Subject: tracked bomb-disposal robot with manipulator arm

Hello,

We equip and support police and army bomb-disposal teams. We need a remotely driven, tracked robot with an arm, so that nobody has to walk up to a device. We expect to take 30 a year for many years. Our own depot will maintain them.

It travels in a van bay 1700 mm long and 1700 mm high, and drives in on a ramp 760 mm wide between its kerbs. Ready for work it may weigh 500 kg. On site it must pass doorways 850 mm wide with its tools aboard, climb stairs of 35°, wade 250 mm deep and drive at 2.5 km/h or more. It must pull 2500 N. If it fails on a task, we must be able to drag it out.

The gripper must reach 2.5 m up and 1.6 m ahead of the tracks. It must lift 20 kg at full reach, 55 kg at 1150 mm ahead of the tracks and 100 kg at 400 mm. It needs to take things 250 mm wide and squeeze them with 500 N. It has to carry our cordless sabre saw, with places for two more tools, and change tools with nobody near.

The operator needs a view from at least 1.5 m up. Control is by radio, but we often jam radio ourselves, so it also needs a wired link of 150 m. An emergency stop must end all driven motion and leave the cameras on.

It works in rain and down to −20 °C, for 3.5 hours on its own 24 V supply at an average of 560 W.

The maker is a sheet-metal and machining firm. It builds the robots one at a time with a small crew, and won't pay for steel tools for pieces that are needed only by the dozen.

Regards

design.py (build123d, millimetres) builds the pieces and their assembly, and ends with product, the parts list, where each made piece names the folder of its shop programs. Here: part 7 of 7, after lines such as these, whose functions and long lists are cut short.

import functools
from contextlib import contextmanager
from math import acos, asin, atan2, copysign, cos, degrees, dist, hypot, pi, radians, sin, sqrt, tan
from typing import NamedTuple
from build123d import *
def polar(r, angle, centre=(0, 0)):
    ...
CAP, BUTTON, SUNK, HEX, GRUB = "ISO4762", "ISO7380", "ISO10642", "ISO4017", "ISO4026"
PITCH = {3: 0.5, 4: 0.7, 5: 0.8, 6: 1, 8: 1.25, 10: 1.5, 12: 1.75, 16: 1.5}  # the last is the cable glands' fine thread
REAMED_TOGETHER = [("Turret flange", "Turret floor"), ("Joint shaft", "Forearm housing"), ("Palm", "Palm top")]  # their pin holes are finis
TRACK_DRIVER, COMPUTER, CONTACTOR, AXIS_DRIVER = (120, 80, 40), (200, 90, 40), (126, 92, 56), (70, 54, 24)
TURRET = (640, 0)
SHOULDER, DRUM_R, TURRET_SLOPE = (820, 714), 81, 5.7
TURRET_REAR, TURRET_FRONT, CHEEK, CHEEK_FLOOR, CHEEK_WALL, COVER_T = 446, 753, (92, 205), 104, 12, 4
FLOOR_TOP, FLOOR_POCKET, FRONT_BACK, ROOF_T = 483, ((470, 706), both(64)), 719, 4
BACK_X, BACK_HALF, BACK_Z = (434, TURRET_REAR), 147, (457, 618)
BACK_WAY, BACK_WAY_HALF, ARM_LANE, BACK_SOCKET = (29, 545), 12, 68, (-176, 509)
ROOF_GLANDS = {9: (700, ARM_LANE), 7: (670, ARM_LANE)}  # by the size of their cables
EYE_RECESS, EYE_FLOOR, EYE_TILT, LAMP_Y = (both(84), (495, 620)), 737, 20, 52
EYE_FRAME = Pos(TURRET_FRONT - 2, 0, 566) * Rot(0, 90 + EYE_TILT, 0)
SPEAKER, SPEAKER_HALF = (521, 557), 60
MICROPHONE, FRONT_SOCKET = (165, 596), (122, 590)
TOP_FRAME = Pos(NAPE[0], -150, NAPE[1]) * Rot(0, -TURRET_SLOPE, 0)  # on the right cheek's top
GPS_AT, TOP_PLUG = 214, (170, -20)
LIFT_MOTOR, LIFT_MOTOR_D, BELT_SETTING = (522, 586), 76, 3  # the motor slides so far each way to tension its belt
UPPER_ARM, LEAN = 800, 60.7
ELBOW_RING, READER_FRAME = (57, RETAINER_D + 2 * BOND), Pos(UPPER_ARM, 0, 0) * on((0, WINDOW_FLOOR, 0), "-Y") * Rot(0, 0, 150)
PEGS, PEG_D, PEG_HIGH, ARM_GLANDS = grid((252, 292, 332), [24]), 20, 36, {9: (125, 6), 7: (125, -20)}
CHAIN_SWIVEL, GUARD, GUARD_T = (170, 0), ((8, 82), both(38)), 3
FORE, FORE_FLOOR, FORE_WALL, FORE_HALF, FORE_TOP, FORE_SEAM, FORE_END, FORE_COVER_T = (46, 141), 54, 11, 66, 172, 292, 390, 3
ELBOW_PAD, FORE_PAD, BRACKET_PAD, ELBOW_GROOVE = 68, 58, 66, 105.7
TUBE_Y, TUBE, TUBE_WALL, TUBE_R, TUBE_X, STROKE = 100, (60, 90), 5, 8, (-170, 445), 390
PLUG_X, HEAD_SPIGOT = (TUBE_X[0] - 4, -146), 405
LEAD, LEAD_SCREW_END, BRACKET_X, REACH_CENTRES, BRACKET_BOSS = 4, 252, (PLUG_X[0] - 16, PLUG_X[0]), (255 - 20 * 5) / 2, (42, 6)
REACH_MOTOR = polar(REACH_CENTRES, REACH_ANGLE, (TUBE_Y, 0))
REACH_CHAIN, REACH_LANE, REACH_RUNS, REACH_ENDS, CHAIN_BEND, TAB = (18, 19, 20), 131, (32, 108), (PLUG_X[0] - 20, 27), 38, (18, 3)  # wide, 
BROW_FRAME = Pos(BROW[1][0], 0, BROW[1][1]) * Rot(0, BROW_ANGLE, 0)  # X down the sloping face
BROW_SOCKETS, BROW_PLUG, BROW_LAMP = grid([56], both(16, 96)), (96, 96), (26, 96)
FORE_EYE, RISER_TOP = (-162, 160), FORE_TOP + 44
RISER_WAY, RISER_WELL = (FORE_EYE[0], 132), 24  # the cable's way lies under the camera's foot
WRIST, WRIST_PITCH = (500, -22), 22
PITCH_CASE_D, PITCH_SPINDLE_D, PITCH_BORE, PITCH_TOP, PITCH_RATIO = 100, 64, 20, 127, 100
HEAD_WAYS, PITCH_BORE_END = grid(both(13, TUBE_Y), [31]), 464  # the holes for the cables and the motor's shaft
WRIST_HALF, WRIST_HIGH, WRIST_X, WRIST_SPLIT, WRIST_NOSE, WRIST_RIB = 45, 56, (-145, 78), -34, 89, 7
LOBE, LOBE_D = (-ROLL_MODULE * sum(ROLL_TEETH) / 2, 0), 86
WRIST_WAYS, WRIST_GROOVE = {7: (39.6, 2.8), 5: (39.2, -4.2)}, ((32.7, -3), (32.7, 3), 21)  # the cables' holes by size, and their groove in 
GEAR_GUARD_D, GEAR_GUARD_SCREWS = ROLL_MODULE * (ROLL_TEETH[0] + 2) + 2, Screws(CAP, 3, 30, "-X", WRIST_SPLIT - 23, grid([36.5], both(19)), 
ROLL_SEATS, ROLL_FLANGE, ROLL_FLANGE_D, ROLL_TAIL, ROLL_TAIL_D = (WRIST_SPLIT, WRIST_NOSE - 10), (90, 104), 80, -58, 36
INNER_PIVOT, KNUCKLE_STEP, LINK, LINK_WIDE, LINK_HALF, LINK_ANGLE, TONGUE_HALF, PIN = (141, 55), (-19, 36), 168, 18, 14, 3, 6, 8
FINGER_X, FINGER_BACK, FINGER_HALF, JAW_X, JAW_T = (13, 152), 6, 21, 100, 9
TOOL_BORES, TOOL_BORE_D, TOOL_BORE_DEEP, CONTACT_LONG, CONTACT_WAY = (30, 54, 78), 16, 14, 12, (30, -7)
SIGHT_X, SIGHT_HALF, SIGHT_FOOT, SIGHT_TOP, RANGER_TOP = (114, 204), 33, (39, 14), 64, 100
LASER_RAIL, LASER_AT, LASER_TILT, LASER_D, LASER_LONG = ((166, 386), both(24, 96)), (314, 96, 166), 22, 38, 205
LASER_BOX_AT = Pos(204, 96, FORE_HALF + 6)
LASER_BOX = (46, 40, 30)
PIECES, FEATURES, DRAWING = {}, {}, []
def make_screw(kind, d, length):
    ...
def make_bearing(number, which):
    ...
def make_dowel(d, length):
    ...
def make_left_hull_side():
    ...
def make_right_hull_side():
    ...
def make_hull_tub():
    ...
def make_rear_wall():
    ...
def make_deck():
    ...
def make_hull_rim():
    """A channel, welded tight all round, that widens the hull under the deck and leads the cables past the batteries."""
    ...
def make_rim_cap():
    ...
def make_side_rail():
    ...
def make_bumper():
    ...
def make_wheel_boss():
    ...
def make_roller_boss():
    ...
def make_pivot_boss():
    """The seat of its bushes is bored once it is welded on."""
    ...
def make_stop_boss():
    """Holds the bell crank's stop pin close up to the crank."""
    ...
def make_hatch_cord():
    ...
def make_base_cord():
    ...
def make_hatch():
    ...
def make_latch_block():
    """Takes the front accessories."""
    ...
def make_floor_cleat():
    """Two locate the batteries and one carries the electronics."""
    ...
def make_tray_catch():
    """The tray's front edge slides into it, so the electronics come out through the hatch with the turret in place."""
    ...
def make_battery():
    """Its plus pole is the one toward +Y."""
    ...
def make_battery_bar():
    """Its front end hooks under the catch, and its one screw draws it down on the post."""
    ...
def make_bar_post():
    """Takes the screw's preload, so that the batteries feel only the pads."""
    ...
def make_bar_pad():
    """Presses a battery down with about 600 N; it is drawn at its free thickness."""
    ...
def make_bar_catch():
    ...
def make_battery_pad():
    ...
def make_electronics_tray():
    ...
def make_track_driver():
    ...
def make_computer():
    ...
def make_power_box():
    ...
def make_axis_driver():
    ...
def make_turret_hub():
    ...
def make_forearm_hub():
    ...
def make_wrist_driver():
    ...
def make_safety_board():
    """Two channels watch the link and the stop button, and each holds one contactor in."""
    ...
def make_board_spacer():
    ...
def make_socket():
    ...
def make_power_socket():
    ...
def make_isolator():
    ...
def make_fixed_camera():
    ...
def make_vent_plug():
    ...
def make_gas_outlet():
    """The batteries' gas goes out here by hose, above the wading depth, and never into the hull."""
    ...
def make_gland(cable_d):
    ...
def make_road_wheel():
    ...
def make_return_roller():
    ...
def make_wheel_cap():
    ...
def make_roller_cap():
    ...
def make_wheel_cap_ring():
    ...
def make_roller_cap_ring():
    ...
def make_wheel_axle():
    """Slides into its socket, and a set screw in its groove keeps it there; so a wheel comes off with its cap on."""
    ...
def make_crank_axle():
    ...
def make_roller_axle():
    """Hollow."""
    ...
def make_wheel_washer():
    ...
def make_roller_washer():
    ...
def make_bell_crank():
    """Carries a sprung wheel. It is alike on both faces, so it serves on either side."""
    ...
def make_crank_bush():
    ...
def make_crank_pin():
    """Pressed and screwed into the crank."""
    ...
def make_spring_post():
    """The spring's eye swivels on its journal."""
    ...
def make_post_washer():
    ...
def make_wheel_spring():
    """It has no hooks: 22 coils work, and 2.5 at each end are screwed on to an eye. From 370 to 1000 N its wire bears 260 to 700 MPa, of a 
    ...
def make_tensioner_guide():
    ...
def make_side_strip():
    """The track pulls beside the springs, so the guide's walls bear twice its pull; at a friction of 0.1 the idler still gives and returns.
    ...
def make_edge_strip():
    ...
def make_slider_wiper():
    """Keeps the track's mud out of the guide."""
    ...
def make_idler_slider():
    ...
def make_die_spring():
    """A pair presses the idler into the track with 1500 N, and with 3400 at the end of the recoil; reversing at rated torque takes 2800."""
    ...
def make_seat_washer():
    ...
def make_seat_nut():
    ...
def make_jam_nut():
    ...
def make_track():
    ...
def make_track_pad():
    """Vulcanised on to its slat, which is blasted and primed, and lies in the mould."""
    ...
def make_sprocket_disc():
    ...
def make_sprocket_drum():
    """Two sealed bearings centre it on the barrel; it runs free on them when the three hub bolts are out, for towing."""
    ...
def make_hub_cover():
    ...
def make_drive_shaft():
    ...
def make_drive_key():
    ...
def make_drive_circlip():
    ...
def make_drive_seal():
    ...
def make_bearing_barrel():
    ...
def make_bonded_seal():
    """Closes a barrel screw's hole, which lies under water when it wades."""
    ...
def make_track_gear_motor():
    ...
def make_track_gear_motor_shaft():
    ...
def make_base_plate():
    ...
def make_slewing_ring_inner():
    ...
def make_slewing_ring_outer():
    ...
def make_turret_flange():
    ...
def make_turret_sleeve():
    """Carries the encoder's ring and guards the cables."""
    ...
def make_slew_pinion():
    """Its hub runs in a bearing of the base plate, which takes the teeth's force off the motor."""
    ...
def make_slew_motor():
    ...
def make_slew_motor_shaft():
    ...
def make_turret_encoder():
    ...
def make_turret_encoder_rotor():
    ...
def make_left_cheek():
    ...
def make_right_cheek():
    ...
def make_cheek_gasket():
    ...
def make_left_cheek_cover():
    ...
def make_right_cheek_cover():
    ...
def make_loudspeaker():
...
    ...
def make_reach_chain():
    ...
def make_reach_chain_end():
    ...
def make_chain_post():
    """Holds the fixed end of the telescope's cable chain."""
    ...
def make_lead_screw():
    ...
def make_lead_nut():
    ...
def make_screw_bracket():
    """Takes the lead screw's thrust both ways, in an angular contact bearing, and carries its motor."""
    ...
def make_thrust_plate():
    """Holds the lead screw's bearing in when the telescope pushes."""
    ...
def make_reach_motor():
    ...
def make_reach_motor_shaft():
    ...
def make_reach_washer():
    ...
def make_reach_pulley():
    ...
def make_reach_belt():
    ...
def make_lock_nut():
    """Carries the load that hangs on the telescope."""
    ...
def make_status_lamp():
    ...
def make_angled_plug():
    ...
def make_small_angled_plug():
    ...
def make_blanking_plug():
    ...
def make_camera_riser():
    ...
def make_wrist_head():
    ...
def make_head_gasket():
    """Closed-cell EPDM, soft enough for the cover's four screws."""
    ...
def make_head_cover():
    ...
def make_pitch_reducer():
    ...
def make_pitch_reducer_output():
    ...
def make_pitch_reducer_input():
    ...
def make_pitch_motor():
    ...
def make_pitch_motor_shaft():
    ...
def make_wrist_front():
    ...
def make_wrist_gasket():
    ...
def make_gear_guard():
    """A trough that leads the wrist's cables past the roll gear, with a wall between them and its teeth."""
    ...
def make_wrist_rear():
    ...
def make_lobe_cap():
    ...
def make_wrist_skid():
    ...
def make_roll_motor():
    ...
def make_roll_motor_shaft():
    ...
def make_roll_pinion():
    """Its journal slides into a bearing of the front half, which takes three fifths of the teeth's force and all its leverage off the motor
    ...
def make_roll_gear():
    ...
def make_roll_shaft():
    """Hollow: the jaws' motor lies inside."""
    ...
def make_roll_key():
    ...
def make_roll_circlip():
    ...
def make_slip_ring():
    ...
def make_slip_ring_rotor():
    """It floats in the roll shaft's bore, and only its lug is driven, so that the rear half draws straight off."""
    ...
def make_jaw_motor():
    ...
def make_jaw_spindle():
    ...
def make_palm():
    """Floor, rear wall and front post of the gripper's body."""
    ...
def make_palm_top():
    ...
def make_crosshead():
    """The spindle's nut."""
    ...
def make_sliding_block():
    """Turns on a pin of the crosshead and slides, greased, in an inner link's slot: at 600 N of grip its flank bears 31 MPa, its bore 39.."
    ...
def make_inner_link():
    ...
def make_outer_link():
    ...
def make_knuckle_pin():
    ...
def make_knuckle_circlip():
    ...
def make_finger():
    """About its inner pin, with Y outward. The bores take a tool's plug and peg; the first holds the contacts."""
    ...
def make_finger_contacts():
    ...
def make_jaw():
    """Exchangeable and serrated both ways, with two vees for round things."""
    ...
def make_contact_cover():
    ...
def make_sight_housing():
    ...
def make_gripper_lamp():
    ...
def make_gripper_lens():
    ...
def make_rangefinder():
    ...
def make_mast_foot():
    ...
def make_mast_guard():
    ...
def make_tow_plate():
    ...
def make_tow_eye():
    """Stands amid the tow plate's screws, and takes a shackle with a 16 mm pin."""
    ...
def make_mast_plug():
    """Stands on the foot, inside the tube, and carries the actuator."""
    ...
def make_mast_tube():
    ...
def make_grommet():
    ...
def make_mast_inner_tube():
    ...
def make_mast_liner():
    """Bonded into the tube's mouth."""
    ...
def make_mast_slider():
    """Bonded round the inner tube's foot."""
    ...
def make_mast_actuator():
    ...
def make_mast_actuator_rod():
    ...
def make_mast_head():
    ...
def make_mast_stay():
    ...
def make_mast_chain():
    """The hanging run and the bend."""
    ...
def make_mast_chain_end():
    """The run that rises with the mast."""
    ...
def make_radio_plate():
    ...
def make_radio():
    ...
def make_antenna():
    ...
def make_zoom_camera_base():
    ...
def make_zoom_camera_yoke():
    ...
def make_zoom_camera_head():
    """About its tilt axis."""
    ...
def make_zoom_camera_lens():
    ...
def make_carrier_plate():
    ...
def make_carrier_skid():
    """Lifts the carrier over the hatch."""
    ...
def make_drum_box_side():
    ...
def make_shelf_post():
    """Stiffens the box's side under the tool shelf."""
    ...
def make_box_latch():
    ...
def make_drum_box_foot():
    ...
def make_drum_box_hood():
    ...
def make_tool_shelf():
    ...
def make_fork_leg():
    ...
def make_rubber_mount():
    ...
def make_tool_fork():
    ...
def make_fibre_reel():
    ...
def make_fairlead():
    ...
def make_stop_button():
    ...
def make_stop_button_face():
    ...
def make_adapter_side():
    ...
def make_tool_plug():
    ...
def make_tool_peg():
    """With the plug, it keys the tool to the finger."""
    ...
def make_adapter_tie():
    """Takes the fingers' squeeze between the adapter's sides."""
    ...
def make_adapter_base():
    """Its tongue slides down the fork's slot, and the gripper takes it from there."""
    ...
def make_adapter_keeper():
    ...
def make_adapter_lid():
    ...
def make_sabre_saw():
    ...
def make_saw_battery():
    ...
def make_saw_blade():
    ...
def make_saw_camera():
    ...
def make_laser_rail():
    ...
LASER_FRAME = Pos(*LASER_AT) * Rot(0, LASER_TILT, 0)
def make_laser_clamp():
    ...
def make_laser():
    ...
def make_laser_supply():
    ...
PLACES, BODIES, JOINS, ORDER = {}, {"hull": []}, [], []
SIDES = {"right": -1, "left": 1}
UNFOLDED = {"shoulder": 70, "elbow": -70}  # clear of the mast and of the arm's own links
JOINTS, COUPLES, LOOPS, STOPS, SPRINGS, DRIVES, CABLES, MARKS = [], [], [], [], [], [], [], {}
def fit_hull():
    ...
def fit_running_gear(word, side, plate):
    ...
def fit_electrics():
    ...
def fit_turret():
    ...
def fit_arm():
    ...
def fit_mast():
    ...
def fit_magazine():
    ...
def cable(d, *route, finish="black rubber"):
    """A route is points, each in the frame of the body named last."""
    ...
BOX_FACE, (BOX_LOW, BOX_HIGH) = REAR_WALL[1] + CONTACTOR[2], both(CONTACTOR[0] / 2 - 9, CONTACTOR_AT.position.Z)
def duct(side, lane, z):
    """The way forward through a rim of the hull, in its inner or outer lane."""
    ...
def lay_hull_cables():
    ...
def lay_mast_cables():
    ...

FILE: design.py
def lay_turret_cables():
    face, (way_y, way_z), (x, _) = BACK_X[0] - AXIS_DRIVER[2], BACK_WAY, TURRET
    hub = lambda k: [(face, -22, 512), (388, -10 + 2 * k, 520), (400, way_y - 6 + 3 * k, way_z - 9), (450, way_y - 6 + 3 * k, way_z - 9), (490, 10 + 4 * k, 515)]
    centre = lambda side, z, dx, dy, start=BOX_LOW: ["hull", (BOX_FACE, 8 * side, start), (36, 14 * side, (start + z) / 2), (32, 70 * side, z), *duct(side, 0, z), (700, 84 * side, z), (664, 44 * side, z + 4),
                                                     (x + dx + 4, dy + 8 * side, 366), (x + dx, dy, 402), "turret", (x + dx, dy, FLOOR_TOP + 4)]
    for side in SIDES.values():
        through = [(450, way_y + 7 * side, way_z + 3), (405, way_y + 7 * side, way_z + 3)]
        cable(9, *centre(side, 327, -7, 7 * side), (610, 10 + 8 * side, 516), (500, way_y + 7 * side, 524), *through, (380, 55 * side + 10, 535), (face, 80 * side, 512))
        cable(8, "turret", (face, 80 * side, 564), (380, 55 * side + 10, 562), (405, way_y + 4 * side, way_z + 9), (450, way_y + 4 * side, way_z + 9), (468, 28 * side + 6, 565), (LIFT_MOTOR[0] - 38, 32 * side, LIFT_MOTOR[1]))
        inside = [(630, 50 * side, 535), (660, 86 * side, 545), (664, 116 * side, 548)]
        cable(4, "turret", *hub(side), *inside, (715, 128 * side, 610), (SHOULDER[0] - 55, 128 * side, SHOULDER[1] - 18))  # reducer's encoder
        cable(3, "turret", *hub(side), *inside, (700, 150 * side, 585), (730, side * MICROPHONE[0], MICROPHONE[1]), (TURRET_FRONT, side * MICROPHONE[0], MICROPHONE[1]))
    way = lambda z: [(450, way_y, z), (410, way_y, z)]
    cable(7, *centre(-1, 337, 7, -7, BOX_HIGH), (612, -4, 508), (500, 20, 512), *way(way_z - 19), (384, 8, 522), (388, -10, 513), (face, -12, 512))  # the hub's supply and network
    right = [*hub(-1), (630, -50, 535), (660, -86, 545), (660, -118, 545)]
    cable(4, "turret", *right, (620, -165, 525), (560, -184, 520), (SPEAKER[0] + 20, -CHEEK[1] + 12, SPEAKER[1] - 20))
    cable(4, "turret", *right, (600, -134, 510), (500, -150, 496), (474, -172, 505), (TURRET_REAR + 16, *BACK_SOCKET))
    cable(2, "turret", (TURRET_REAR - 16, BACK_SOCKET[0], BACK_SOCKET[1] - 11), (428, -180, 465), (436, -182, 452), (442, -180, 470), (TURRET_REAR - 2, BACK_SOCKET[0], BACK_SOCKET[1] - 13), finish="steel")  # the cap's lanyard
    top = lambda *points: [tuple((TOP_FRAME * Pos(*at)).position) for at in points]
    for at, deep in (((GPS_AT, 0), 0), (TOP_PLUG, -10)):
        cable(4, "turret", *right, (655, -128, 600), (660, -132, 720), *top((*at, -30), (*at, deep)))
    cable(4, "turret", *top((TOP_PLUG[0] - 26, TOP_PLUG[1], 18), (134, -20, 26), (134, -18, 58), (124, -16, 78), (108, -16, 77)))  # the magazine's camera
    cable(5, "turret", (TURRET_FRONT + 34, FRONT_SOCKET[0], FRONT_SOCKET[1] - 36), (785, 118, 530), (772, 106, 522), (764, 98, 545), (760, 96, 575), (TURRET_FRONT + 8, FRONT_SOCKET[0] - 12, FRONT_SOCKET[1]))  # a patch lead
    cable(4, "turret", *hub(1), (630, 50, 535), (660, 86, 545), (668, 114, 552), (705, FRONT_SOCKET[0], FRONT_SOCKET[1]), (TURRET_FRONT - 16, *FRONT_SOCKET))
    for y in (-LAMP_Y, 0, LAMP_Y):
        cable(4, "turret", *hub(0), (590, y / 2 - 24, 530), (660, y - 8 * (y == 0), 556), (700, y, 572), (FRONT_BACK, y, 572), (EYE_FLOOR - 2, y, 572), tuple((EYE_FRAME * Pos(0, y, -10)).position))
    chain = lambda off: ["turret", *((x, ARM_LANE + off, z) for x, z in arm_chain_pins()[:-2]), "upper arm", (CHAIN_SWIVEL[0], ARM_LANE + off, 0)]
    cable(16, *chain(0))  # the sleeve round the trunks in the chain

    def arm(d, off, z):
        """From the roof's gland through the chain and the arm's gland, and along the window at `z`."""
        (roof, _), (gland, high), lane = ROOF_GLANDS[d], ARM_GLANDS[d], ARM_LANE + off
        loop = [(roof, ARM_LANE, 610), (roof, ARM_LANE, 654), (roof - 16, lane, 680), ((roof + 608) / 2, lane, 674), (622, lane, 652)]
        return [*loop, *chain(off), (gland + 22, 78 + off, high / 2), (gland + 4, 74, high), (gland, 58, high), (gland, 30, high), (155, -15, high), (215, -28, z), (520, -28, z), (690, -39.8, z), (775, -39.8, z)]

    elbow = lambda off: [(UPPER_ARM - 3, -28, off), "forearm", (off, 20, -2), (off - 2, 52, 4), (off - 8, 62, 29), (off - 17, 63, 60), (off - 26, 90, 92)]
    top = FORE_PAD + AXIS_DRIVER[2]
    cable(9, *centre(1, 338, 7, 7), (672, 40, 540), *arm(9, 3.5, 1.5), *elbow(1.5), (-40, 112, 128), (-70, 106, 144), (-82, top, 142))  # the drives of forearm and wrist
    cable(7, "turret", (face, -30, 564), (388, -16, 566), (390, 14, 565), *way(way_z + 19)[::-1], (472, 34, 540), (560, 46, 522), (640, 60, 548), *arm(7, -4.5, -6.5), *elbow(-6.5), (-34, 98, 118), (-30, top, 128))  # the forearm hub's supply and network
    cable(3, "upper arm", tuple((READER_FRAME * Pos(33, 0, 8)).position), (782, -42, 10), *elbow(7.7), (-22, 98, 124), (-30, top, 137))  # the elbow's encoder


def lay_forearm_cables():
    top, (x, y) = FORE_PAD + AXIS_DRIVER[2], FORE_EYE
    brow = lambda *at: tuple((BROW_FRAME * Pos(*at)).position)
    cable(6, "forearm", (-82, top, 120), (-66, 104, 118), (-34, 106, 104), (-28, 98, 84), (BRACKET_X[1] + 130, *REACH_MOTOR))
    cable(6, "forearm", (-30, top, 146), (-50, 112, 148), (-130, 128, 142), (x + 4, RISER_WAY[1], 148), (*RISER_WAY, FORE_TOP - 8), (*RISER_WAY, RISER_TOP - RISER_WELL), (x, y - 14, RISER_TOP - 10), (x, y, RISER_TOP))
    for at, deep in (*((at, 16) for at in (*BROW_SOCKETS, BROW_PLUG)), (BROW_LAMP, 14)):
        cable(4, "forearm", (22, top, 130), (28, 100, 126), brow(*at, -34), brow(*at, -deep))
    supply = LASER_BOX_AT.position + Vector(0, 0, LASER_BOX[2])
    cable(5, "forearm", brow(BROW_PLUG[0] - 36, BROW_PLUG[1], 34), brow(BROW_PLUG[0] - 52, BROW_PLUG[1], 44), (172, 96, 140), tuple(supply - Vector(14, 0, 0)))
    cable(5, "forearm", tuple(supply + Vector(14, 0, 0)), (200, 110, 130), (172, 104, 180), (178, 96, 212), tuple((LASER_FRAME * Pos(-LASER_LONG / 2 - 22, 0, 0)).position))
    (moving, fixed), (lower, upper) = REACH_ENDS, REACH_RUNS
    bend = lambda off, lane: [(a, lane, b) for a, b in (polar(CHAIN_BEND + off, turn, (moving, upper - CHAIN_BEND)) for turn in range(90, 241, 30))]
    chain = lambda off, lane, plug: [(66, 104, 126 + off), (68, lane - 5, upper + off), (fixed + 14, lane, upper + off), (-80, lane, upper + off), *bend(off, lane), "tube", (moving, lane, lower - off),
                                     (moving + 12, lane - 5, lower - off), (TUBE_X[0], *plug), (PLUG_X[1], *plug)]
    far, near = HEAD_WAYS[1], HEAD_WAYS[0]
    cable(7, "forearm", (-82, top, 130), (-50, 104, 132), (30, 102, 140), *chain(3.5, REACH_LANE, (120, 26.5)), (-60, 108, 28), (200, near[0], 30), (258, near[0] + 4, 16), (HEAD_SPIGOT - 130, TUBE_Y, 0))  # pitch motor
    cable(3, "tube", (HEAD_SPIGOT - 122, TUBE_Y - 6, 15), (HEAD_SPIGOT - 119, near[0] + 4, 26), (310, *near), (462, *near), (476, near[0], 31), (WRIST[0] - 16, near[0], WRIST[1] + 47.4))  # the pitch reducer's encoder
    slack = lambda y: [(484, y - 10, 33), *((a, y, b) for a, b in (polar(r, turn, WRIST) for r, turn in ((46, 80), (42, 20), (40, -40), (38, -100), (34, -160), (26, 140))))]
    head = lambda off: [(x, far[0] + off, far[1]) for x in (100, 390, 462)]
    wrist = lambda y, z: [(WRIST[0] - 4, PITCH_TOP + 1, WRIST[1] + 4 + z), "wrist", (0, 110, z), (3, 60, z), (-2, 44, z), (-14, y, z), (WRIST_SPLIT, y, z), (GEAR_GUARD_SCREWS.level - 3, y, z)]
    cable(6, "forearm", (-82, top, 112), (-56, 110, 112), (20, 108, 116), *chain(-3.5, REACH_LANE - 2, (118.5, 33.5)), *head(-2), *slack(PITCH_TOP + 4), *wrist(*WRIST_WAYS[7]), (-66, 33, 14), (-63, 22, 27), (-72, 16, 30.5))  # the wrist's drives
    cable(4, "forearm", (22, top, 120), (40, 98, 120), *chain(-3.5, REACH_LANE + 3, (122.5, 37)), *head(3), *slack(PITCH_TOP + 10), *wrist(*WRIST_WAYS[5]), (-80, 32, -8), (-102, 22, -8), (-110, 11, -5))  # the gripper's camera and contacts, to the slip ring
    cable(4, "wrist", (-72, -2, 30.5), (-64, -8, 28), (-74, -18, 22), (-100, -20, 14), (-108, LOBE[0] + 26, 4))  # roll motor
    cable(4, "wrist", (-72, 4, 27), (-64, 14, 22), (-80, 24, 12), (-100, 20, 4), (-108, 12, 0))  # slip ring
    cable(4, "hand", (ROLL_TAIL + 10, 0, 0), (-30, 0, 0), (-12, 0, 0))  # jaw motor
    sight = [(120, 0, 21.5), (140, 0, 38), (SIGHT_X[1] - 16, 0, 45)]
    cable(3, "hand", (ROLL_TAIL + 10, 0, 4), (-24, 0, 5), (-16, 0, 15), (-4, 0, 19.3), (88, 0, 19.3), (100, 0, 21.5), *sight)
    cable(3, "hand", sight[0], (132, 8, 40), (140, 10, SIGHT_TOP))
    for word, side in SIDES.items():  # a finger's contacts: a loop over the knuckle, and along the inner link into the palm
        cable(3, f"{word} finger", (*CONTACT_WAY, 8), (*CONTACT_WAY, FINGER_HALF + 2), (16, -2, 32), f"{word} inner link", (LINK - 22, 8, 24), (LINK - 50, 11, 6), (80, 11, 0), (10, 11, 0),
              "hand", (126, side * 62, 0), (116, side * 50, 6), (114, side * 34, 9), (114, side * 7, 9), (115, side * 3.5, 18), (126, side * 3.5, 28), (144, side * 4, 38), (SIGHT_X[1] - 16, side * 4, 45))


def lay_cables():
    for lay in (lay_hull_cables, lay_mast_cables, lay_turret_cables, lay_forearm_cables):
        lay()


def lay_out():
    for (word, side), plate in zip(SIDES.items(), fit_hull()):
        fit_running_gear(word, side, plate)
    for fit in (fit_electrics, fit_turret, fit_arm, fit_mast, fit_magazine, lay_cables):
        fit()

def parts_list():
    """The pieces in use; a bought unit lists its tapped holes."""
    listed = {name: dict(PIECES[name]) for name in PLACES}
    for name, entry in listed.items():
        for hole in FEATURES[name]["holes"] * ("bought" in entry):
            if "tap" in hole:
                end = Vector(hole["at"]) + Vector(hole["along"]) * hole["tap_depth"]
                entry["threads"] = [*entry.get("threads", []), {"male": False, "d": hole["tap"], "pitch": PITCH[hole["tap"]], "from": list(hole["at"]), "to": list(end)}]
    return listed


if __name__ == "__main__":
    lay_out()
    assembly = Compound(children=[
        *[at * make_right_hull_side() for at in PLACES["Right hull side"]],  # Right hull side
        *[at * make_hull_tub() for at in PLACES["Hull tub"]],  # Hull tub
        *[at * make_floor_cleat() for at in PLACES["Floor cleat"]],  # Floor cleat
        *[at * make_tray_catch() for at in PLACES["Tray catch"]],  # Tray catch
        *[at * make_rear_wall() for at in PLACES["Rear wall"]],  # Rear wall
        *[at * make_left_hull_side() for at in PLACES["Left hull side"]],  # Left hull side
        *[at * make_deck() for at in PLACES["Deck"]],  # Deck
        *[at * make_bar_catch() for at in PLACES["Bar catch"]],  # Bar catch
        *[at * make_bumper() for at in PLACES["Bumper"]],  # Bumper
        *[at * make_wheel_boss() for at in PLACES["Wheel boss"]],  # Wheel boss
        *[at * make_roller_boss() for at in PLACES["Roller boss"]],  # Roller boss
        *[at * make_pivot_boss() for at in PLACES["Pivot boss"]],  # Pivot boss
        *[at * make_stop_boss() for at in PLACES["Stop boss"]],  # Stop boss
        *[at * make_hull_rim() for at in PLACES["Hull rim"]],  # Hull rim
        *[at * make_rim_cap() for at in PLACES["Rim cap"]],  # Rim cap
        *[at * make_side_rail() for at in PLACES["Side rail"]],  # Side rail
        *[at * make_battery_pad() for at in PLACES["Battery pad"]],  # Battery pad
        *[at * make_socket() for at in PLACES["Socket"]],  # Socket
        *[at * make_power_socket() for at in PLACES["Power socket"]],  # Power socket
        *[at * make_isolator() for at in PLACES["Isolator"]],  # Isolator
        *[at * make_fixed_camera() for at in PLACES["Fixed camera"]],  # Fixed camera
        *[at * make_gas_outlet() for at in PLACES["Gas outlet"]],  # Gas outlet
        *[at * make_axis_driver() for at in PLACES["Axis driver"]],  # Axis driver
        *[at * make_power_box() for at in PLACES["Power box"]],  # Power box
        *[at * make_mast_foot() for at in PLACES["Mast foot"]],  # Mast foot
        *[at * make_tow_plate() for at in PLACES["Tow plate"]],  # Tow plate
        *[at * make_tow_eye() for at in PLACES["Tow eye"]],  # Tow eye
        *[at * make_latch_block() for at in PLACES["Latch block"]],  # Latch block
        *[at * make_track_gear_motor() for at in PLACES["Track gear motor"]],  # Track gear motor
        *[at * make_track_gear_motor_shaft() for at in PLACES["Track gear motor shaft"]],  # Track gear motor shaft
        *[at * make_bearing_barrel() for at in PLACES["Bearing barrel"]],  # Bearing barrel
        *[at * make_drive_seal() for at in PLACES["Drive seal"]],  # Drive seal
        *[at * make_drive_shaft() for at in PLACES["Drive shaft"]],  # Drive shaft
        *[at * make_drive_circlip() for at in PLACES["Drive circlip"]],  # Drive circlip
        *[at * make_drive_key() for at in PLACES["Drive key"]],  # Drive key
        *[at * make_bonded_seal() for at in PLACES["Bonded seal"]],  # Bonded seal
        *[at * make_sprocket_drum() for at in PLACES["Sprocket drum"]],  # Sprocket drum
        *[at * make_sprocket_disc() for at in PLACES["Sprocket disc"]],  # Sprocket disc
        *[at * make_hub_cover() for at in PLACES["Hub cover"]],  # Hub cover
        *[at * make_spring_post() for at in PLACES["Spring post"]],  # Spring post
        *[at * make_crank_bush() for at in PLACES["Crank bush"]],  # Crank bush
        *[at * make_bell_crank() for at in PLACES["Bell crank"]],  # Bell crank
        *[at * make_crank_pin() for at in PLACES["Crank pin"]],  # Crank pin
        *[at * make_wheel_washer() for at in PLACES["Wheel washer"]],  # Wheel washer
        *[at * make_wheel_spring() for at in PLACES["Wheel spring"]],  # Wheel spring
        *[at * make_post_washer() for at in PLACES["Post washer"]],  # Post washer
        *[at * make_road_wheel() for at in PLACES["Road wheel"]],  # Road wheel
        *[at * make_crank_axle() for at in PLACES["Crank axle"]],  # Crank axle
        *[at * make_wheel_cap() for at in PLACES["Wheel cap"]],  # Wheel cap
        *[at * make_wheel_cap_ring() for at in PLACES["Wheel cap ring"]],  # Wheel cap ring
        *[at * make_side_strip() for at in PLACES["Side strip"]],  # Side strip
        *[at * make_tensioner_guide() for at in PLACES["Tensioner guide"]],  # Tensioner guide
        *[at * make_edge_strip() for at in PLACES["Edge strip"]],  # Edge strip
        *[at * make_slider_wiper() for at in PLACES["Slider wiper"]],  # Slider wiper
        *[at * make_idler_slider() for at in PLACES["Idler slider"]],  # Idler slider
        *[at * make_jam_nut() for at in PLACES["Jam nut"]],  # Jam nut
        *[at * make_seat_nut() for at in PLACES["Seat nut"]],  # Seat nut
        *[at * make_seat_washer() for at in PLACES["Seat washer"]],  # Seat washer
        *[at * make_die_spring() for at in PLACES["Die spring"]],  # Die spring
        *[at * make_wheel_axle() for at in PLACES["Wheel axle"]],  # Wheel axle
        *[at * make_return_roller() for at in PLACES["Return roller"]],  # Return roller
        *[at * make_roller_axle() for at in PLACES["Roller axle"]],  # Roller axle
        *[at * make_roller_washer() for at in PLACES["Roller washer"]],  # Roller washer
        *[at * make_roller_cap() for at in PLACES["Roller cap"]],  # Roller cap
        *[at * make_roller_cap_ring() for at in PLACES["Roller cap ring"]],  # Roller cap ring
        *[at * make_track() for at in PLACES["Track"]],  # Track
        *[at * make_track_pad() for at in PLACES["Track pad"]],  # Track pad
        *[at * make_electronics_tray() for at in PLACES["Electronics tray"]],  # Electronics tray
        *[at * make_track_driver() for at in PLACES["Track driver"]],  # Track driver
        *[at * make_computer() for at in PLACES["Computer"]],  # Computer
        *[at * make_board_spacer() for at in PLACES["Board spacer"]],  # Board spacer
        *[at * make_safety_board() for at in PLACES["Safety board"]],  # Safety board
        *[at * make_battery() for at in PLACES["Battery"]],  # Battery
        *[at * make_bar_post() for at in PLACES["Bar post"]],  # Bar post
        *[at * make_battery_bar() for at in PLACES["Battery bar"]],  # Battery bar
        *[at * make_bar_pad() for at in PLACES["Bar pad"]],  # Bar pad
        *[at * make_hatch() for at in PLACES["Hatch"]],  # Hatch
        *[at * make_hatch_cord() for at in PLACES["Hatch cord"]],  # Hatch cord
        *[at * make_vent_plug() for at in PLACES["Vent plug"]],  # Vent plug
        *[at * make_small_angled_plug() for at in PLACES["Small angled plug"]],  # Small angled plug
        *[at * make_base_plate() for at in PLACES["Base plate"]],  # Base plate
        *[at * make_base_cord() for at in PLACES["Base cord"]],  # Base cord
        *[at * make_slew_motor() for at in PLACES["Slew motor"]],  # Slew motor
        *[at * make_slew_motor_shaft() for at in PLACES["Slew motor shaft"]],  # Slew motor shaft
        *[at * make_slew_pinion() for at in PLACES["Slew pinion"]],  # Slew pinion
        *[at * make_turret_encoder() for at in PLACES["Turret encoder"]],  # Turret encoder
        *[at * make_slewing_ring_inner() for at in PLACES["Slewing ring inner"]],  # Slewing ring inner
        *[at * make_slewing_ring_outer() for at in PLACES["Slewing ring outer"]],  # Slewing ring outer
        *[at * make_turret_flange() for at in PLACES["Turret flange"]],  # Turret flange
        *[at * make_turret_sleeve() for at in PLACES["Turret sleeve"]],  # Turret sleeve
        *[at * make_turret_encoder_rotor() for at in PLACES["Turret encoder rotor"]],  # Turret encoder rotor
        *[at * make_turret_floor() for at in PLACES["Turret floor"]],  # Turret floor
        *[at * make_turret_front() for at in PLACES["Turret front"]],  # Turret front
        *[at * make_grommet() for at in PLACES["Grommet"]],  # Grommet
        *[at * make_left_cheek() for at in PLACES["Left cheek"]],  # Left cheek
        *[at * make_reducer() for at in PLACES["Reducer"]],  # Reducer
        *[at * make_reducer_output() for at in PLACES["Reducer output"]],  # Reducer output
        *[at * make_reducer_input() for at in PLACES["Reducer input"]],  # Reducer input
        *[at * make_lift_motor() for at in PLACES["Lift motor"]],  # Lift motor
        *[at * make_lift_motor_shaft() for at in PLACES["Lift motor shaft"]],  # Lift motor shaft
        *[at * make_lift_pulley() for at in PLACES["Lift pulley"]],  # Lift pulley
        *[at * make_big_end_washer() for at in PLACES["Big end washer"]],  # Big end washer
        *[at * make_lift_belt() for at in PLACES["Lift belt"]],  # Lift belt
        *[at * make_microphone() for at in PLACES["Microphone"]],  # Microphone
        *[at * make_angled_plug() for at in PLACES["Angled plug"]],  # Angled plug
        *[at * make_upper_arm_left() for at in PLACES["Upper arm left"]],  # Upper arm left
        *[at * make_arm_buffer() for at in PLACES["Arm buffer"]],  # Arm buffer
        *[at * make_arm_chain_end() for at in PLACES["Arm chain end"]],  # Arm chain end
        *[at * make_forearm_housing() for at in PLACES["Forearm housing"]],  # Forearm housing
        *[at * make_joint_shaft() for at in PLACES["Joint shaft"]],  # Joint shaft
        *[at * make_joint_seal() for at in PLACES["Joint seal"]],  # Joint seal
        *[at * make_forearm_hub() for at in PLACES["Forearm hub"]],  # Forearm hub
        *[at * make_guide_collar() for at in PLACES["Guide collar"]],  # Guide collar
        *[at * make_tube_liner() for at in PLACES["Tube liner"]],  # Tube liner
        *[at * make_tube_wiper() for at in PLACES["Tube wiper"]],  # Tube wiper
        *[at * make_wiper_plate() for at in PLACES["Wiper plate"]],  # Wiper plate
        *[at * make_wrist_head() for at in PLACES["Wrist head"]],  # Wrist head
        *[at * make_pitch_reducer() for at in PLACES["Pitch reducer"]],  # Pitch reducer
        *[at * make_pitch_reducer_output() for at in PLACES["Pitch reducer output"]],  # Pitch reducer output
        *[at * make_pitch_reducer_input() for at in PLACES["Pitch reducer input"]],  # Pitch reducer input
        *[at * make_pitch_motor() for at in PLACES["Pitch motor"]],  # Pitch motor
        *[at * make_pitch_motor_shaft() for at in PLACES["Pitch motor shaft"]],  # Pitch motor shaft
        *[at * make_sliding_tube() for at in PLACES["Sliding tube"]],  # Sliding tube
        *[at * make_tube_plug() for at in PLACES["Tube plug"]],  # Tube plug
        *[at * make_lead_screw() for at in PLACES["Lead screw"]],  # Lead screw
        *[at * make_lead_nut() for at in PLACES["Lead nut"]],  # Lead nut
        *[at * make_screw_bracket() for at in PLACES["Screw bracket"]],  # Screw bracket
        *[at * make_thrust_plate() for at in PLACES["Thrust plate"]],  # Thrust plate
        *[at * make_reach_motor() for at in PLACES["Reach motor"]],  # Reach motor
        *[at * make_reach_motor_shaft() for at in PLACES["Reach motor shaft"]],  # Reach motor shaft
        *[at * make_reach_washer() for at in PLACES["Reach washer"]],  # Reach washer
        *[at * make_lock_nut() for at in PLACES["Lock nut"]],  # Lock nut
        *[at * make_reach_pulley() for at in PLACES["Reach pulley"]],  # Reach pulley
        *[at * make_small_end_washer() for at in PLACES["Small end washer"]],  # Small end washer
        *[at * make_reach_belt() for at in PLACES["Reach belt"]],  # Reach belt
        *[at * make_chain_post() for at in PLACES["Chain post"]],  # Chain post
        *[at * make_reach_chain() for at in PLACES["Reach chain"]],  # Reach chain
        *[at * make_reach_chain_end() for at in PLACES["Reach chain end"]],  # Reach chain end
        *[at * make_status_lamp() for at in PLACES["Status lamp"]],  # Status lamp
        *[at * make_forearm_gasket() for at in PLACES["Forearm gasket"]],  # Forearm gasket
        *[at * make_forearm_cover() for at in PLACES["Forearm cover"]],  # Forearm cover
        *[at * make_elbow_washer() for at in PLACES["Elbow washer"]],  # Elbow washer
        *[at * make_chain_sprocket() for at in PLACES["Chain sprocket"]],  # Chain sprocket
        *[at * make_joint_key() for at in PLACES["Joint key"]],  # Joint key
        *[at * make_elbow_chain() for at in PLACES["Elbow chain"]],  # Elbow chain
        *[at * make_upper_arm_right() for at in PLACES["Upper arm right"]],  # Upper arm right
        *[at * make_shoulder_shim() for at in PLACES["Shoulder shim"]],  # Shoulder shim
        *[at * make_elbow_retainer() for at in PLACES["Elbow retainer"]],  # Elbow retainer
        *[at * make_elbow_encoder_ring() for at in PLACES["Elbow encoder ring"]],  # Elbow encoder ring
        *[at * make_elbow_encoder() for at in PLACES["Elbow encoder"]],  # Elbow encoder
        *[at * make_shoulder_guard() for at in PLACES["Shoulder guard"]],  # Shoulder guard
        *[at * make_upper_arm_gasket() for at in PLACES["Upper arm gasket"]],  # Upper arm gasket
        *[at * make_upper_arm_cover() for at in PLACES["Upper arm cover"]],  # Upper arm cover
        *[at * make_right_cheek() for at in PLACES["Right cheek"]],  # Right cheek
        *[at * make_elbow_motor() for at in PLACES["Elbow motor"]],  # Elbow motor
        *[at * make_elbow_motor_shaft() for at in PLACES["Elbow motor shaft"]],  # Elbow motor shaft
        *[at * make_satellite_antenna() for at in PLACES["Satellite antenna"]],  # Satellite antenna
        *[at * make_magazine_camera() for at in PLACES["Magazine camera"]],  # Magazine camera
        *[at * make_cheek_gasket() for at in PLACES["Cheek gasket"]],  # Cheek gasket
        *[at * make_left_cheek_cover() for at in PLACES["Left cheek cover"]],  # Left cheek cover
        *[at * make_right_cheek_cover() for at in PLACES["Right cheek cover"]],  # Right cheek cover
        *[at * make_loudspeaker() for at in PLACES["Loudspeaker"]],  # Loudspeaker
        *[at * make_camera_wedge() for at in PLACES["Camera wedge"]],  # Camera wedge
        *[at * make_threaded_insert() for at in PLACES["Threaded insert"]],  # Threaded insert
        *[at * make_front_camera() for at in PLACES["Front camera"]],  # Front camera
        *[at * make_lamp() for at in PLACES["Lamp"]],  # Lamp
        *[at * make_lamp_lens() for at in PLACES["Lamp lens"]],  # Lamp lens
        *[at * make_turret_back() for at in PLACES["Turret back"]],  # Turret back
        *[at * make_turret_hub() for at in PLACES["Turret hub"]],  # Turret hub
        *[at * make_turret_roof() for at in PLACES["Turret roof"]],  # Turret roof
        *[at * make_arm_chain() for at in PLACES["Arm chain"]],  # Arm chain
        *[at * make_rear_box_hood() for at in PLACES["Rear box hood"]],  # Rear box hood
        *[at * make_rear_box_side() for at in PLACES["Rear box side"]],  # Rear box side
        *[at * make_wrist_front() for at in PLACES["Wrist front"]],  # Wrist front
        *[at * make_blanking_plug() for at in PLACES["Blanking plug"]],  # Blanking plug
        *[at * make_palm() for at in PLACES["Palm"]],  # Palm
        *[at * make_crosshead() for at in PLACES["Crosshead"]],  # Crosshead
        *[at * make_inner_link() for at in PLACES["Inner link"]],  # Inner link
        *[at * make_sliding_block() for at in PLACES["Sliding block"]],  # Sliding block
        *[at * make_finger() for at in PLACES["Finger"]],  # Finger
        *[at * make_finger_contacts() for at in PLACES["Finger contacts"]],  # Finger contacts
        *[at * make_jaw() for at in PLACES["Jaw"]],  # Jaw
        *[at * make_contact_cover() for at in PLACES["Contact cover"]],  # Contact cover
        *[at * make_outer_link() for at in PLACES["Outer link"]],  # Outer link
        *[at * make_knuckle_pin() for at in PLACES["Knuckle pin"]],  # Knuckle pin
        *[at * make_knuckle_circlip() for at in PLACES["Knuckle circlip"]],  # Knuckle circlip
        *[at * make_jaw_motor() for at in PLACES["Jaw motor"]],  # Jaw motor
        *[at * make_jaw_spindle() for at in PLACES["Jaw spindle"]],  # Jaw spindle
        *[at * make_roll_shaft() for at in PLACES["Roll shaft"]],  # Roll shaft
        *[at * make_palm_top() for at in PLACES["Palm top"]],  # Palm top
        *[at * make_sight_housing() for at in PLACES["Sight housing"]],  # Sight housing
        *[at * make_gripper_lamp() for at in PLACES["Gripper lamp"]],  # Gripper lamp
        *[at * make_gripper_lens() for at in PLACES["Gripper lens"]],  # Gripper lens
        *[at * make_rangefinder() for at in PLACES["Rangefinder"]],  # Rangefinder
        *[at * make_roll_key() for at in PLACES["Roll key"]],  # Roll key
        *[at * make_roll_gear() for at in PLACES["Roll gear"]],  # Roll gear
        *[at * make_roll_circlip() for at in PLACES["Roll circlip"]],  # Roll circlip
        *[at * make_gear_guard() for at in PLACES["Gear guard"]],  # Gear guard
        *[at * make_wrist_gasket() for at in PLACES["Wrist gasket"]],  # Wrist gasket
        *[at * make_wrist_rear() for at in PLACES["Wrist rear"]],  # Wrist rear
        *[at * make_roll_motor() for at in PLACES["Roll motor"]],  # Roll motor
        *[at * make_roll_motor_shaft() for at in PLACES["Roll motor shaft"]],  # Roll motor shaft
        *[at * make_roll_pinion() for at in PLACES["Roll pinion"]],  # Roll pinion
        *[at * make_slip_ring() for at in PLACES["Slip ring"]],  # Slip ring
        *[at * make_slip_ring_rotor() for at in PLACES["Slip ring rotor"]],  # Slip ring rotor
        *[at * make_wrist_driver() for at in PLACES["Wrist driver"]],  # Wrist driver
        *[at * make_lobe_cap() for at in PLACES["Lobe cap"]],  # Lobe cap
        *[at * make_wrist_skid() for at in PLACES["Wrist skid"]],  # Wrist skid
        *[at * make_head_gasket() for at in PLACES["Head gasket"]],  # Head gasket
        *[at * make_head_cover() for at in PLACES["Head cover"]],  # Head cover
        *[at * make_camera_riser() for at in PLACES["Camera riser"]],  # Camera riser
        *[at * make_zoom_camera_base() for at in PLACES["Zoom camera base"]],  # Zoom camera base
        *[at * make_zoom_camera_yoke() for at in PLACES["Zoom camera yoke"]],  # Zoom camera yoke
        *[at * make_zoom_camera_head() for at in PLACES["Zoom camera head"]],  # Zoom camera head
        *[at * make_zoom_camera_lens() for at in PLACES["Zoom camera lens"]],  # Zoom camera lens
        *[at * make_laser_rail() for at in PLACES["Laser rail"]],  # Laser rail
        *[at * make_laser_clamp() for at in PLACES["Laser clamp"]],  # Laser clamp
        *[at * make_laser_supply() for at in PLACES["Laser supply"]],  # Laser supply
        *[at * make_laser() for at in PLACES["Laser"]],  # Laser
        *[at * make_mast_plug() for at in PLACES["Mast plug"]],  # Mast plug
        *[at * make_mast_guard() for at in PLACES["Mast guard"]],  # Mast guard
        *[at * make_mast_stay() for at in PLACES["Mast stay"]],  # Mast stay
        *[at * make_mast_actuator() for at in PLACES["Mast actuator"]],  # Mast actuator
        *[at * make_mast_actuator_rod() for at in PLACES["Mast actuator rod"]],  # Mast actuator rod
        *[at * make_mast_tube() for at in PLACES["Mast tube"]],  # Mast tube
        *[at * make_mast_chain() for at in PLACES["Mast chain"]],  # Mast chain
        *[at * make_mast_inner_tube() for at in PLACES["Mast inner tube"]],  # Mast inner tube
        *[at * make_mast_slider() for at in PLACES["Mast slider"]],  # Mast slider
        *[at * make_mast_liner() for at in PLACES["Mast liner"]],  # Mast liner
        *[at * make_mast_head() for at in PLACES["Mast head"]],  # Mast head
        *[at * make_radio_plate() for at in PLACES["Radio plate"]],  # Radio plate
        *[at * make_radio() for at in PLACES["Radio"]],  # Radio
        *[at * make_mast_chain_end() for at in PLACES["Mast chain end"]],  # Mast chain end
        *[at * make_antenna() for at in PLACES["Antenna"]],  # Antenna
        *[at * make_carrier_skid() for at in PLACES["Carrier skid"]],  # Carrier skid
        *[at * make_carrier_plate() for at in PLACES["Carrier plate"]],  # Carrier plate
        *[at * make_fibre_reel() for at in PLACES["Fibre reel"]],  # Fibre reel
        *[at * make_fairlead() for at in PLACES["Fairlead"]],  # Fairlead
        *[at * make_drum_box_hood() for at in PLACES["Drum box hood"]],  # Drum box hood
        *[at * make_drum_box_side() for at in PLACES["Drum box side"]],  # Drum box side
        *[at * make_drum_box_foot() for at in PLACES["Drum box foot"]],  # Drum box foot
        *[at * make_shelf_post() for at in PLACES["Shelf post"]],  # Shelf post
        *[at * make_tool_shelf() for at in PLACES["Tool shelf"]],  # Tool shelf
        *[at * make_box_latch() for at in PLACES["Box latch"]],  # Box latch
        *[at * make_stop_button() for at in PLACES["Stop button"]],  # Stop button
        *[at * make_stop_button_face() for at in PLACES["Stop button face"]],  # Stop button face
        *[at * make_fork_leg() for at in PLACES["Fork leg"]],  # Fork leg
        *[at * make_rubber_mount() for at in PLACES["Rubber mount"]],  # Rubber mount
        *[at * make_tool_fork() for at in PLACES["Tool fork"]],  # Tool fork
        *[at * make_adapter_base() for at in PLACES["Adapter base"]],  # Adapter base
        *[at * make_adapter_side() for at in PLACES["Adapter side"]],  # Adapter side
        *[at * make_adapter_tie() for at in PLACES["Adapter tie"]],  # Adapter tie
        *[at * make_tool_plug() for at in PLACES["Tool plug"]],  # Tool plug
        *[at * make_tool_peg() for at in PLACES["Tool peg"]],  # Tool peg
        *[at * make_adapter_keeper() for at in PLACES["Adapter keeper"]],  # Adapter keeper
        *[at * make_sabre_saw() for at in PLACES["Sabre saw"]],  # Sabre saw
        *[at * make_saw_battery() for at in PLACES["Saw battery"]],  # Saw battery
        *[at * make_saw_blade() for at in PLACES["Saw blade"]],  # Saw blade
        *[at * make_saw_camera() for at in PLACES["Saw camera"]],  # Saw camera
        *[at * make_adapter_lid() for at in PLACES["Adapter lid"]],  # Adapter lid
        *[at * make_bearing("3201", "inner") for at in PLACES["Bearing 3201 inner ring"]],  # Bearing 3201 inner ring
        *[at * make_bearing("3201", "outer") for at in PLACES["Bearing 3201 outer ring"]],  # Bearing 3201 outer ring
        *[at * make_bearing("6002", "inner") for at in PLACES["Bearing 6002 inner ring"]],  # Bearing 6002 inner ring
        *[at * make_bearing("6002", "outer") for at in PLACES["Bearing 6002 outer ring"]],  # Bearing 6002 outer ring
        *[at * make_bearing("6005", "inner") for at in PLACES["Bearing 6005 inner ring"]],  # Bearing 6005 inner ring
        *[at * make_bearing("6005", "outer") for at in PLACES["Bearing 6005 outer ring"]],  # Bearing 6005 outer ring
        *[at * make_bearing("6008", "inner") for at in PLACES["Bearing 6008 inner ring"]],  # Bearing 6008 inner ring
        *[at * make_bearing("6008", "outer") for at in PLACES["Bearing 6008 outer ring"]],  # Bearing 6008 outer ring
        *[at * make_bearing("6009", "inner") for at in PLACES["Bearing 6009 inner ring"]],  # Bearing 6009 inner ring
        *[at * make_bearing("6009", "outer") for at in PLACES["Bearing 6009 outer ring"]],  # Bearing 6009 outer ring
        *[at * make_bearing("6804", "inner") for at in PLACES["Bearing 6804 inner ring"]],  # Bearing 6804 inner ring
        *[at * make_bearing("6804", "outer") for at in PLACES["Bearing 6804 outer ring"]],  # Bearing 6804 outer ring
        *[at * make_bearing("32909", "inner") for at in PLACES["Bearing 32909 inner ring"]],  # Bearing 32909 inner ring
        *[at * make_bearing("32909", "outer") for at in PLACES["Bearing 32909 outer ring"]],  # Bearing 32909 outer ring
        *[at * make_bearing("61810", "inner") for at in PLACES["Bearing 61810 inner ring"]],  # Bearing 61810 inner ring
        *[at * make_bearing("61810", "outer") for at in PLACES["Bearing 61810 outer ring"]],  # Bearing 61810 outer ring
        *[at * make_bearing("61820", "inner") for at in PLACES["Bearing 61820 inner ring"]],  # Bearing 61820 inner ring
        *[at * make_bearing("61820", "outer") for at in PLACES["Bearing 61820 outer ring"]],  # Bearing 61820 outer ring
        *[at * make_bearing("NJ1009", "inner") for at in PLACES["Bearing NJ1009 inner ring"]],  # Bearing NJ1009 inner ring
        *[at * make_bearing("NJ1009", "outer") for at in PLACES["Bearing NJ1009 outer ring"]],  # Bearing NJ1009 outer ring
        *[at * make_screw(BUTTON, 4, 6) for at in PLACES["Button screw M4x6"]],  # Button screw M4x6
        *[at * make_screw(BUTTON, 4, 8) for at in PLACES["Button screw M4x8"]],  # Button screw M4x8
        *[at * make_screw(BUTTON, 4, 10) for at in PLACES["Button screw M4x10"]],  # Button screw M4x10
        *[at * make_screw(BUTTON, 4, 12) for at in PLACES["Button screw M4x12"]],  # Button screw M4x12
        *[at * make_screw(BUTTON, 5, 8) for at in PLACES["Button screw M5x8"]],  # Button screw M5x8
        *[at * make_screw(BUTTON, 5, 10) for at in PLACES["Button screw M5x10"]],  # Button screw M5x10
        *[at * make_screw(BUTTON, 5, 12) for at in PLACES["Button screw M5x12"]],  # Button screw M5x12
        *[at * make_screw(BUTTON, 5, 16) for at in PLACES["Button screw M5x16"]],  # Button screw M5x16
        *[at * make_screw(BUTTON, 6, 16) for at in PLACES["Button screw M6x16"]],  # Button screw M6x16
        *[at * make_screw(BUTTON, 6, 45) for at in PLACES["Button screw M6x45"]],  # Button screw M6x45
        *[at * make_screw(BUTTON, 8, 30) for at in PLACES["Button screw M8x30"]],  # Button screw M8x30
        *[at * make_screw(CAP, 3, 10) for at in PLACES["Cap screw M3x10"]],  # Cap screw M3x10
        *[at * make_screw(CAP, 3, 12) for at in PLACES["Cap screw M3x12"]],  # Cap screw M3x12
        *[at * make_screw(CAP, 3, 16) for at in PLACES["Cap screw M3x16"]],  # Cap screw M3x16
        *[at * make_screw(CAP, 3, 30) for at in PLACES["Cap screw M3x30"]],  # Cap screw M3x30
        *[at * make_screw(CAP, 4, 8) for at in PLACES["Cap screw M4x8"]],  # Cap screw M4x8
        *[at * make_screw(CAP, 4, 12) for at in PLACES["Cap screw M4x12"]],  # Cap screw M4x12
        *[at * make_screw(CAP, 4, 16) for at in PLACES["Cap screw M4x16"]],  # Cap screw M4x16
        *[at * make_screw(CAP, 4, 80) for at in PLACES["Cap screw M4x80"]],  # Cap screw M4x80
        *[at * make_screw(CAP, 5, 12) for at in PLACES["Cap screw M5x12"]],  # Cap screw M5x12
        *[at * make_screw(CAP, 5, 16) for at in PLACES["Cap screw M5x16"]],  # Cap screw M5x16
        *[at * make_screw(CAP, 5, 20) for at in PLACES["Cap screw M5x20"]],  # Cap screw M5x20
        *[at * make_screw(CAP, 5, 30) for at in PLACES["Cap screw M5x30"]],  # Cap screw M5x30
        *[at * make_screw(CAP, 5, 45) for at in PLACES["Cap screw M5x45"]],  # Cap screw M5x45
        *[at * make_screw(CAP, 5, 60) for at in PLACES["Cap screw M5x60"]],  # Cap screw M5x60
        *[at * make_screw(CAP, 6, 16) for at in PLACES["Cap screw M6x16"]],  # Cap screw M6x16
        *[at * make_screw(CAP, 6, 20) for at in PLACES["Cap screw M6x20"]],  # Cap screw M6x20
        *[at * make_screw(CAP, 6, 25) for at in PLACES["Cap screw M6x25"]],  # Cap screw M6x25
        *[at * make_screw(CAP, 6, 30) for at in PLACES["Cap screw M6x30"]],  # Cap screw M6x30
        *[at * make_screw(CAP, 6, 45) for at in PLACES["Cap screw M6x45"]],  # Cap screw M6x45
        *[at * make_screw(CAP, 6, 60) for at in PLACES["Cap screw M6x60"]],  # Cap screw M6x60
        *[at * make_screw(CAP, 6, 90) for at in PLACES["Cap screw M6x90"]],  # Cap screw M6x90

        *[at * make_screw(CAP, 8, 20) for at in PLACES["Cap screw M8x20"]],  # Cap screw M8x20
        *[at * make_screw(CAP, 8, 25) for at in PLACES["Cap screw M8x25"]],  # Cap screw M8x25
        *[at * make_screw(CAP, 8, 30) for at in PLACES["Cap screw M8x30"]],  # Cap screw M8x30
        *[at * make_screw(CAP, 8, 35) for at in PLACES["Cap screw M8x35"]],  # Cap screw M8x35
        *[at * make_screw(CAP, 8, 40) for at in PLACES["Cap screw M8x40"]],  # Cap screw M8x40
        *[at * make_screw(CAP, 8, 50) for at in PLACES["Cap screw M8x50"]],  # Cap screw M8x50
        *[at * make_screw(CAP, 8, 120) for at in PLACES["Cap screw M8x120"]],  # Cap screw M8x120
        *[at * make_screw(CAP, 8, 200) for at in PLACES["Cap screw M8x200"]],  # Cap screw M8x200
        *[at * make_screw(CAP, 10, 25) for at in PLACES["Cap screw M10x25"]],  # Cap screw M10x25
        *[at * make_screw(CAP, 10, 30) for at in PLACES["Cap screw M10x30"]],  # Cap screw M10x30
        *[at * make_screw(SUNK, 3, 8) for at in PLACES["Countersunk screw M3x8"]],  # Countersunk screw M3x8
        *[at * make_screw(SUNK, 3, 10) for at in PLACES["Countersunk screw M3x10"]],  # Countersunk screw M3x10
        *[at * make_screw(SUNK, 3, 12) for at in PLACES["Countersunk screw M3x12"]],  # Countersunk screw M3x12
        *[at * make_screw(SUNK, 3, 16) for at in PLACES["Countersunk screw M3x16"]],  # Countersunk screw M3x16
        *[at * make_screw(SUNK, 3, 30) for at in PLACES["Countersunk screw M3x30"]],  # Countersunk screw M3x30
        *[at * make_screw(SUNK, 4, 8) for at in PLACES["Countersunk screw M4x8"]],  # Countersunk screw M4x8
        *[at * make_screw(SUNK, 4, 12) for at in PLACES["Countersunk screw M4x12"]],  # Countersunk screw M4x12
        *[at * make_screw(SUNK, 4, 16) for at in PLACES["Countersunk screw M4x16"]],  # Countersunk screw M4x16
        *[at * make_screw(SUNK, 5, 12) for at in PLACES["Countersunk screw M5x12"]],  # Countersunk screw M5x12
        *[at * make_screw(SUNK, 5, 16) for at in PLACES["Countersunk screw M5x16"]],  # Countersunk screw M5x16
        *[at * make_screw(SUNK, 5, 20) for at in PLACES["Countersunk screw M5x20"]],  # Countersunk screw M5x20
        *[at * make_screw(SUNK, 6, 16) for at in PLACES["Countersunk screw M6x16"]],  # Countersunk screw M6x16
        *[at * make_screw(SUNK, 6, 20) for at in PLACES["Countersunk screw M6x20"]],  # Countersunk screw M6x20
        *[at * make_screw(SUNK, 6, 25) for at in PLACES["Countersunk screw M6x25"]],  # Countersunk screw M6x25
        *[at * make_screw(SUNK, 8, 20) for at in PLACES["Countersunk screw M8x20"]],  # Countersunk screw M8x20
        *[at * make_dowel(4, 32) for at in PLACES["Dowel 4x32"]],  # Dowel 4x32
        *[at * make_dowel(6, 16) for at in PLACES["Dowel 6x16"]],  # Dowel 6x16
        *[at * make_dowel(8, 16) for at in PLACES["Dowel 8x16"]],  # Dowel 8x16
        *[at * make_dowel(8, 24) for at in PLACES["Dowel 8x24"]],  # Dowel 8x24
        *[at * make_dowel(8, 28) for at in PLACES["Dowel 8x28"]],  # Dowel 8x28
        *[at * make_dowel(8, 50) for at in PLACES["Dowel 8x50"]],  # Dowel 8x50
        *[at * make_dowel(10, 20) for at in PLACES["Dowel 10x20"]],  # Dowel 10x20
        *[at * make_dowel(10, 24) for at in PLACES["Dowel 10x24"]],  # Dowel 10x24
        *[at * make_dowel(10, 30) for at in PLACES["Dowel 10x30"]],  # Dowel 10x30
        *[at * make_dowel(12, 40) for at in PLACES["Dowel 12x40"]],  # Dowel 12x40
        *[at * make_gland(4) for at in PLACES["Gland 4"]],  # Gland 4
        *[at * make_gland(7) for at in PLACES["Gland 7"]],  # Gland 7
        *[at * make_gland(9) for at in PLACES["Gland 9"]],  # Gland 9
        *[at * make_screw(HEX, 4, 25) for at in PLACES["Hexagon bolt M4x25"]],  # Hexagon bolt M4x25
        *[at * make_screw(HEX, 12, 35) for at in PLACES["Hexagon bolt M12x35"]],  # Hexagon bolt M12x35
        *[at * make_screw(HEX, 12, 100) for at in PLACES["Hexagon bolt M12x100"]],  # Hexagon bolt M12x100
        *[at * make_screw(GRUB, 8, 12) for at in PLACES["Set screw M8x12"]],  # Set screw M8x12
    ])
    product = {
        "name": "tEODor EVO bomb disposal robot",
        "yearly": 30,
        "pieces": parts_list(),
        "bodies": BODIES,
        "joins": JOINS,
        "joints": JOINTS,
        "stops": STOPS,
        "loops": LOOPS,
        "couples": COUPLES,
        "springs": SPRINGS,
        "drives": DRIVES,
        "tools": [MARKS["tool"]],
        "cables": CABLES,
        "order": ORDER,
        "tolerances": {"together": REAMED_TOGETHER},
        "show": [
            {"move": {"left track": 180, "right track": 180, "mast": 480}, "seconds": 1.2},
            {"move": {**UNFOLDED, "jaws": 24, "arm camera tilt": 20}, "seconds": 1.3},
            {"move": {"shoulder": 125, "elbow": -85, "telescope": 330, "wrist pitch": 10, "mast camera tilt": 30}, "seconds": 1.3},
            {"move": {"jaws": -4}, "seconds": 0.6},
            {"move": {"shoulder": 75, "elbow": -85, "telescope": 120, "wrist pitch": -20, "wrist roll": 90, "turret": 45, "mast camera pan": 35}, "seconds": 1.6},
        ],
        # The watts are the average over a mission.
        "spec": {"grams": 405000, "volts": 24, "watts": 560, "run_hours": 3.5},
    }
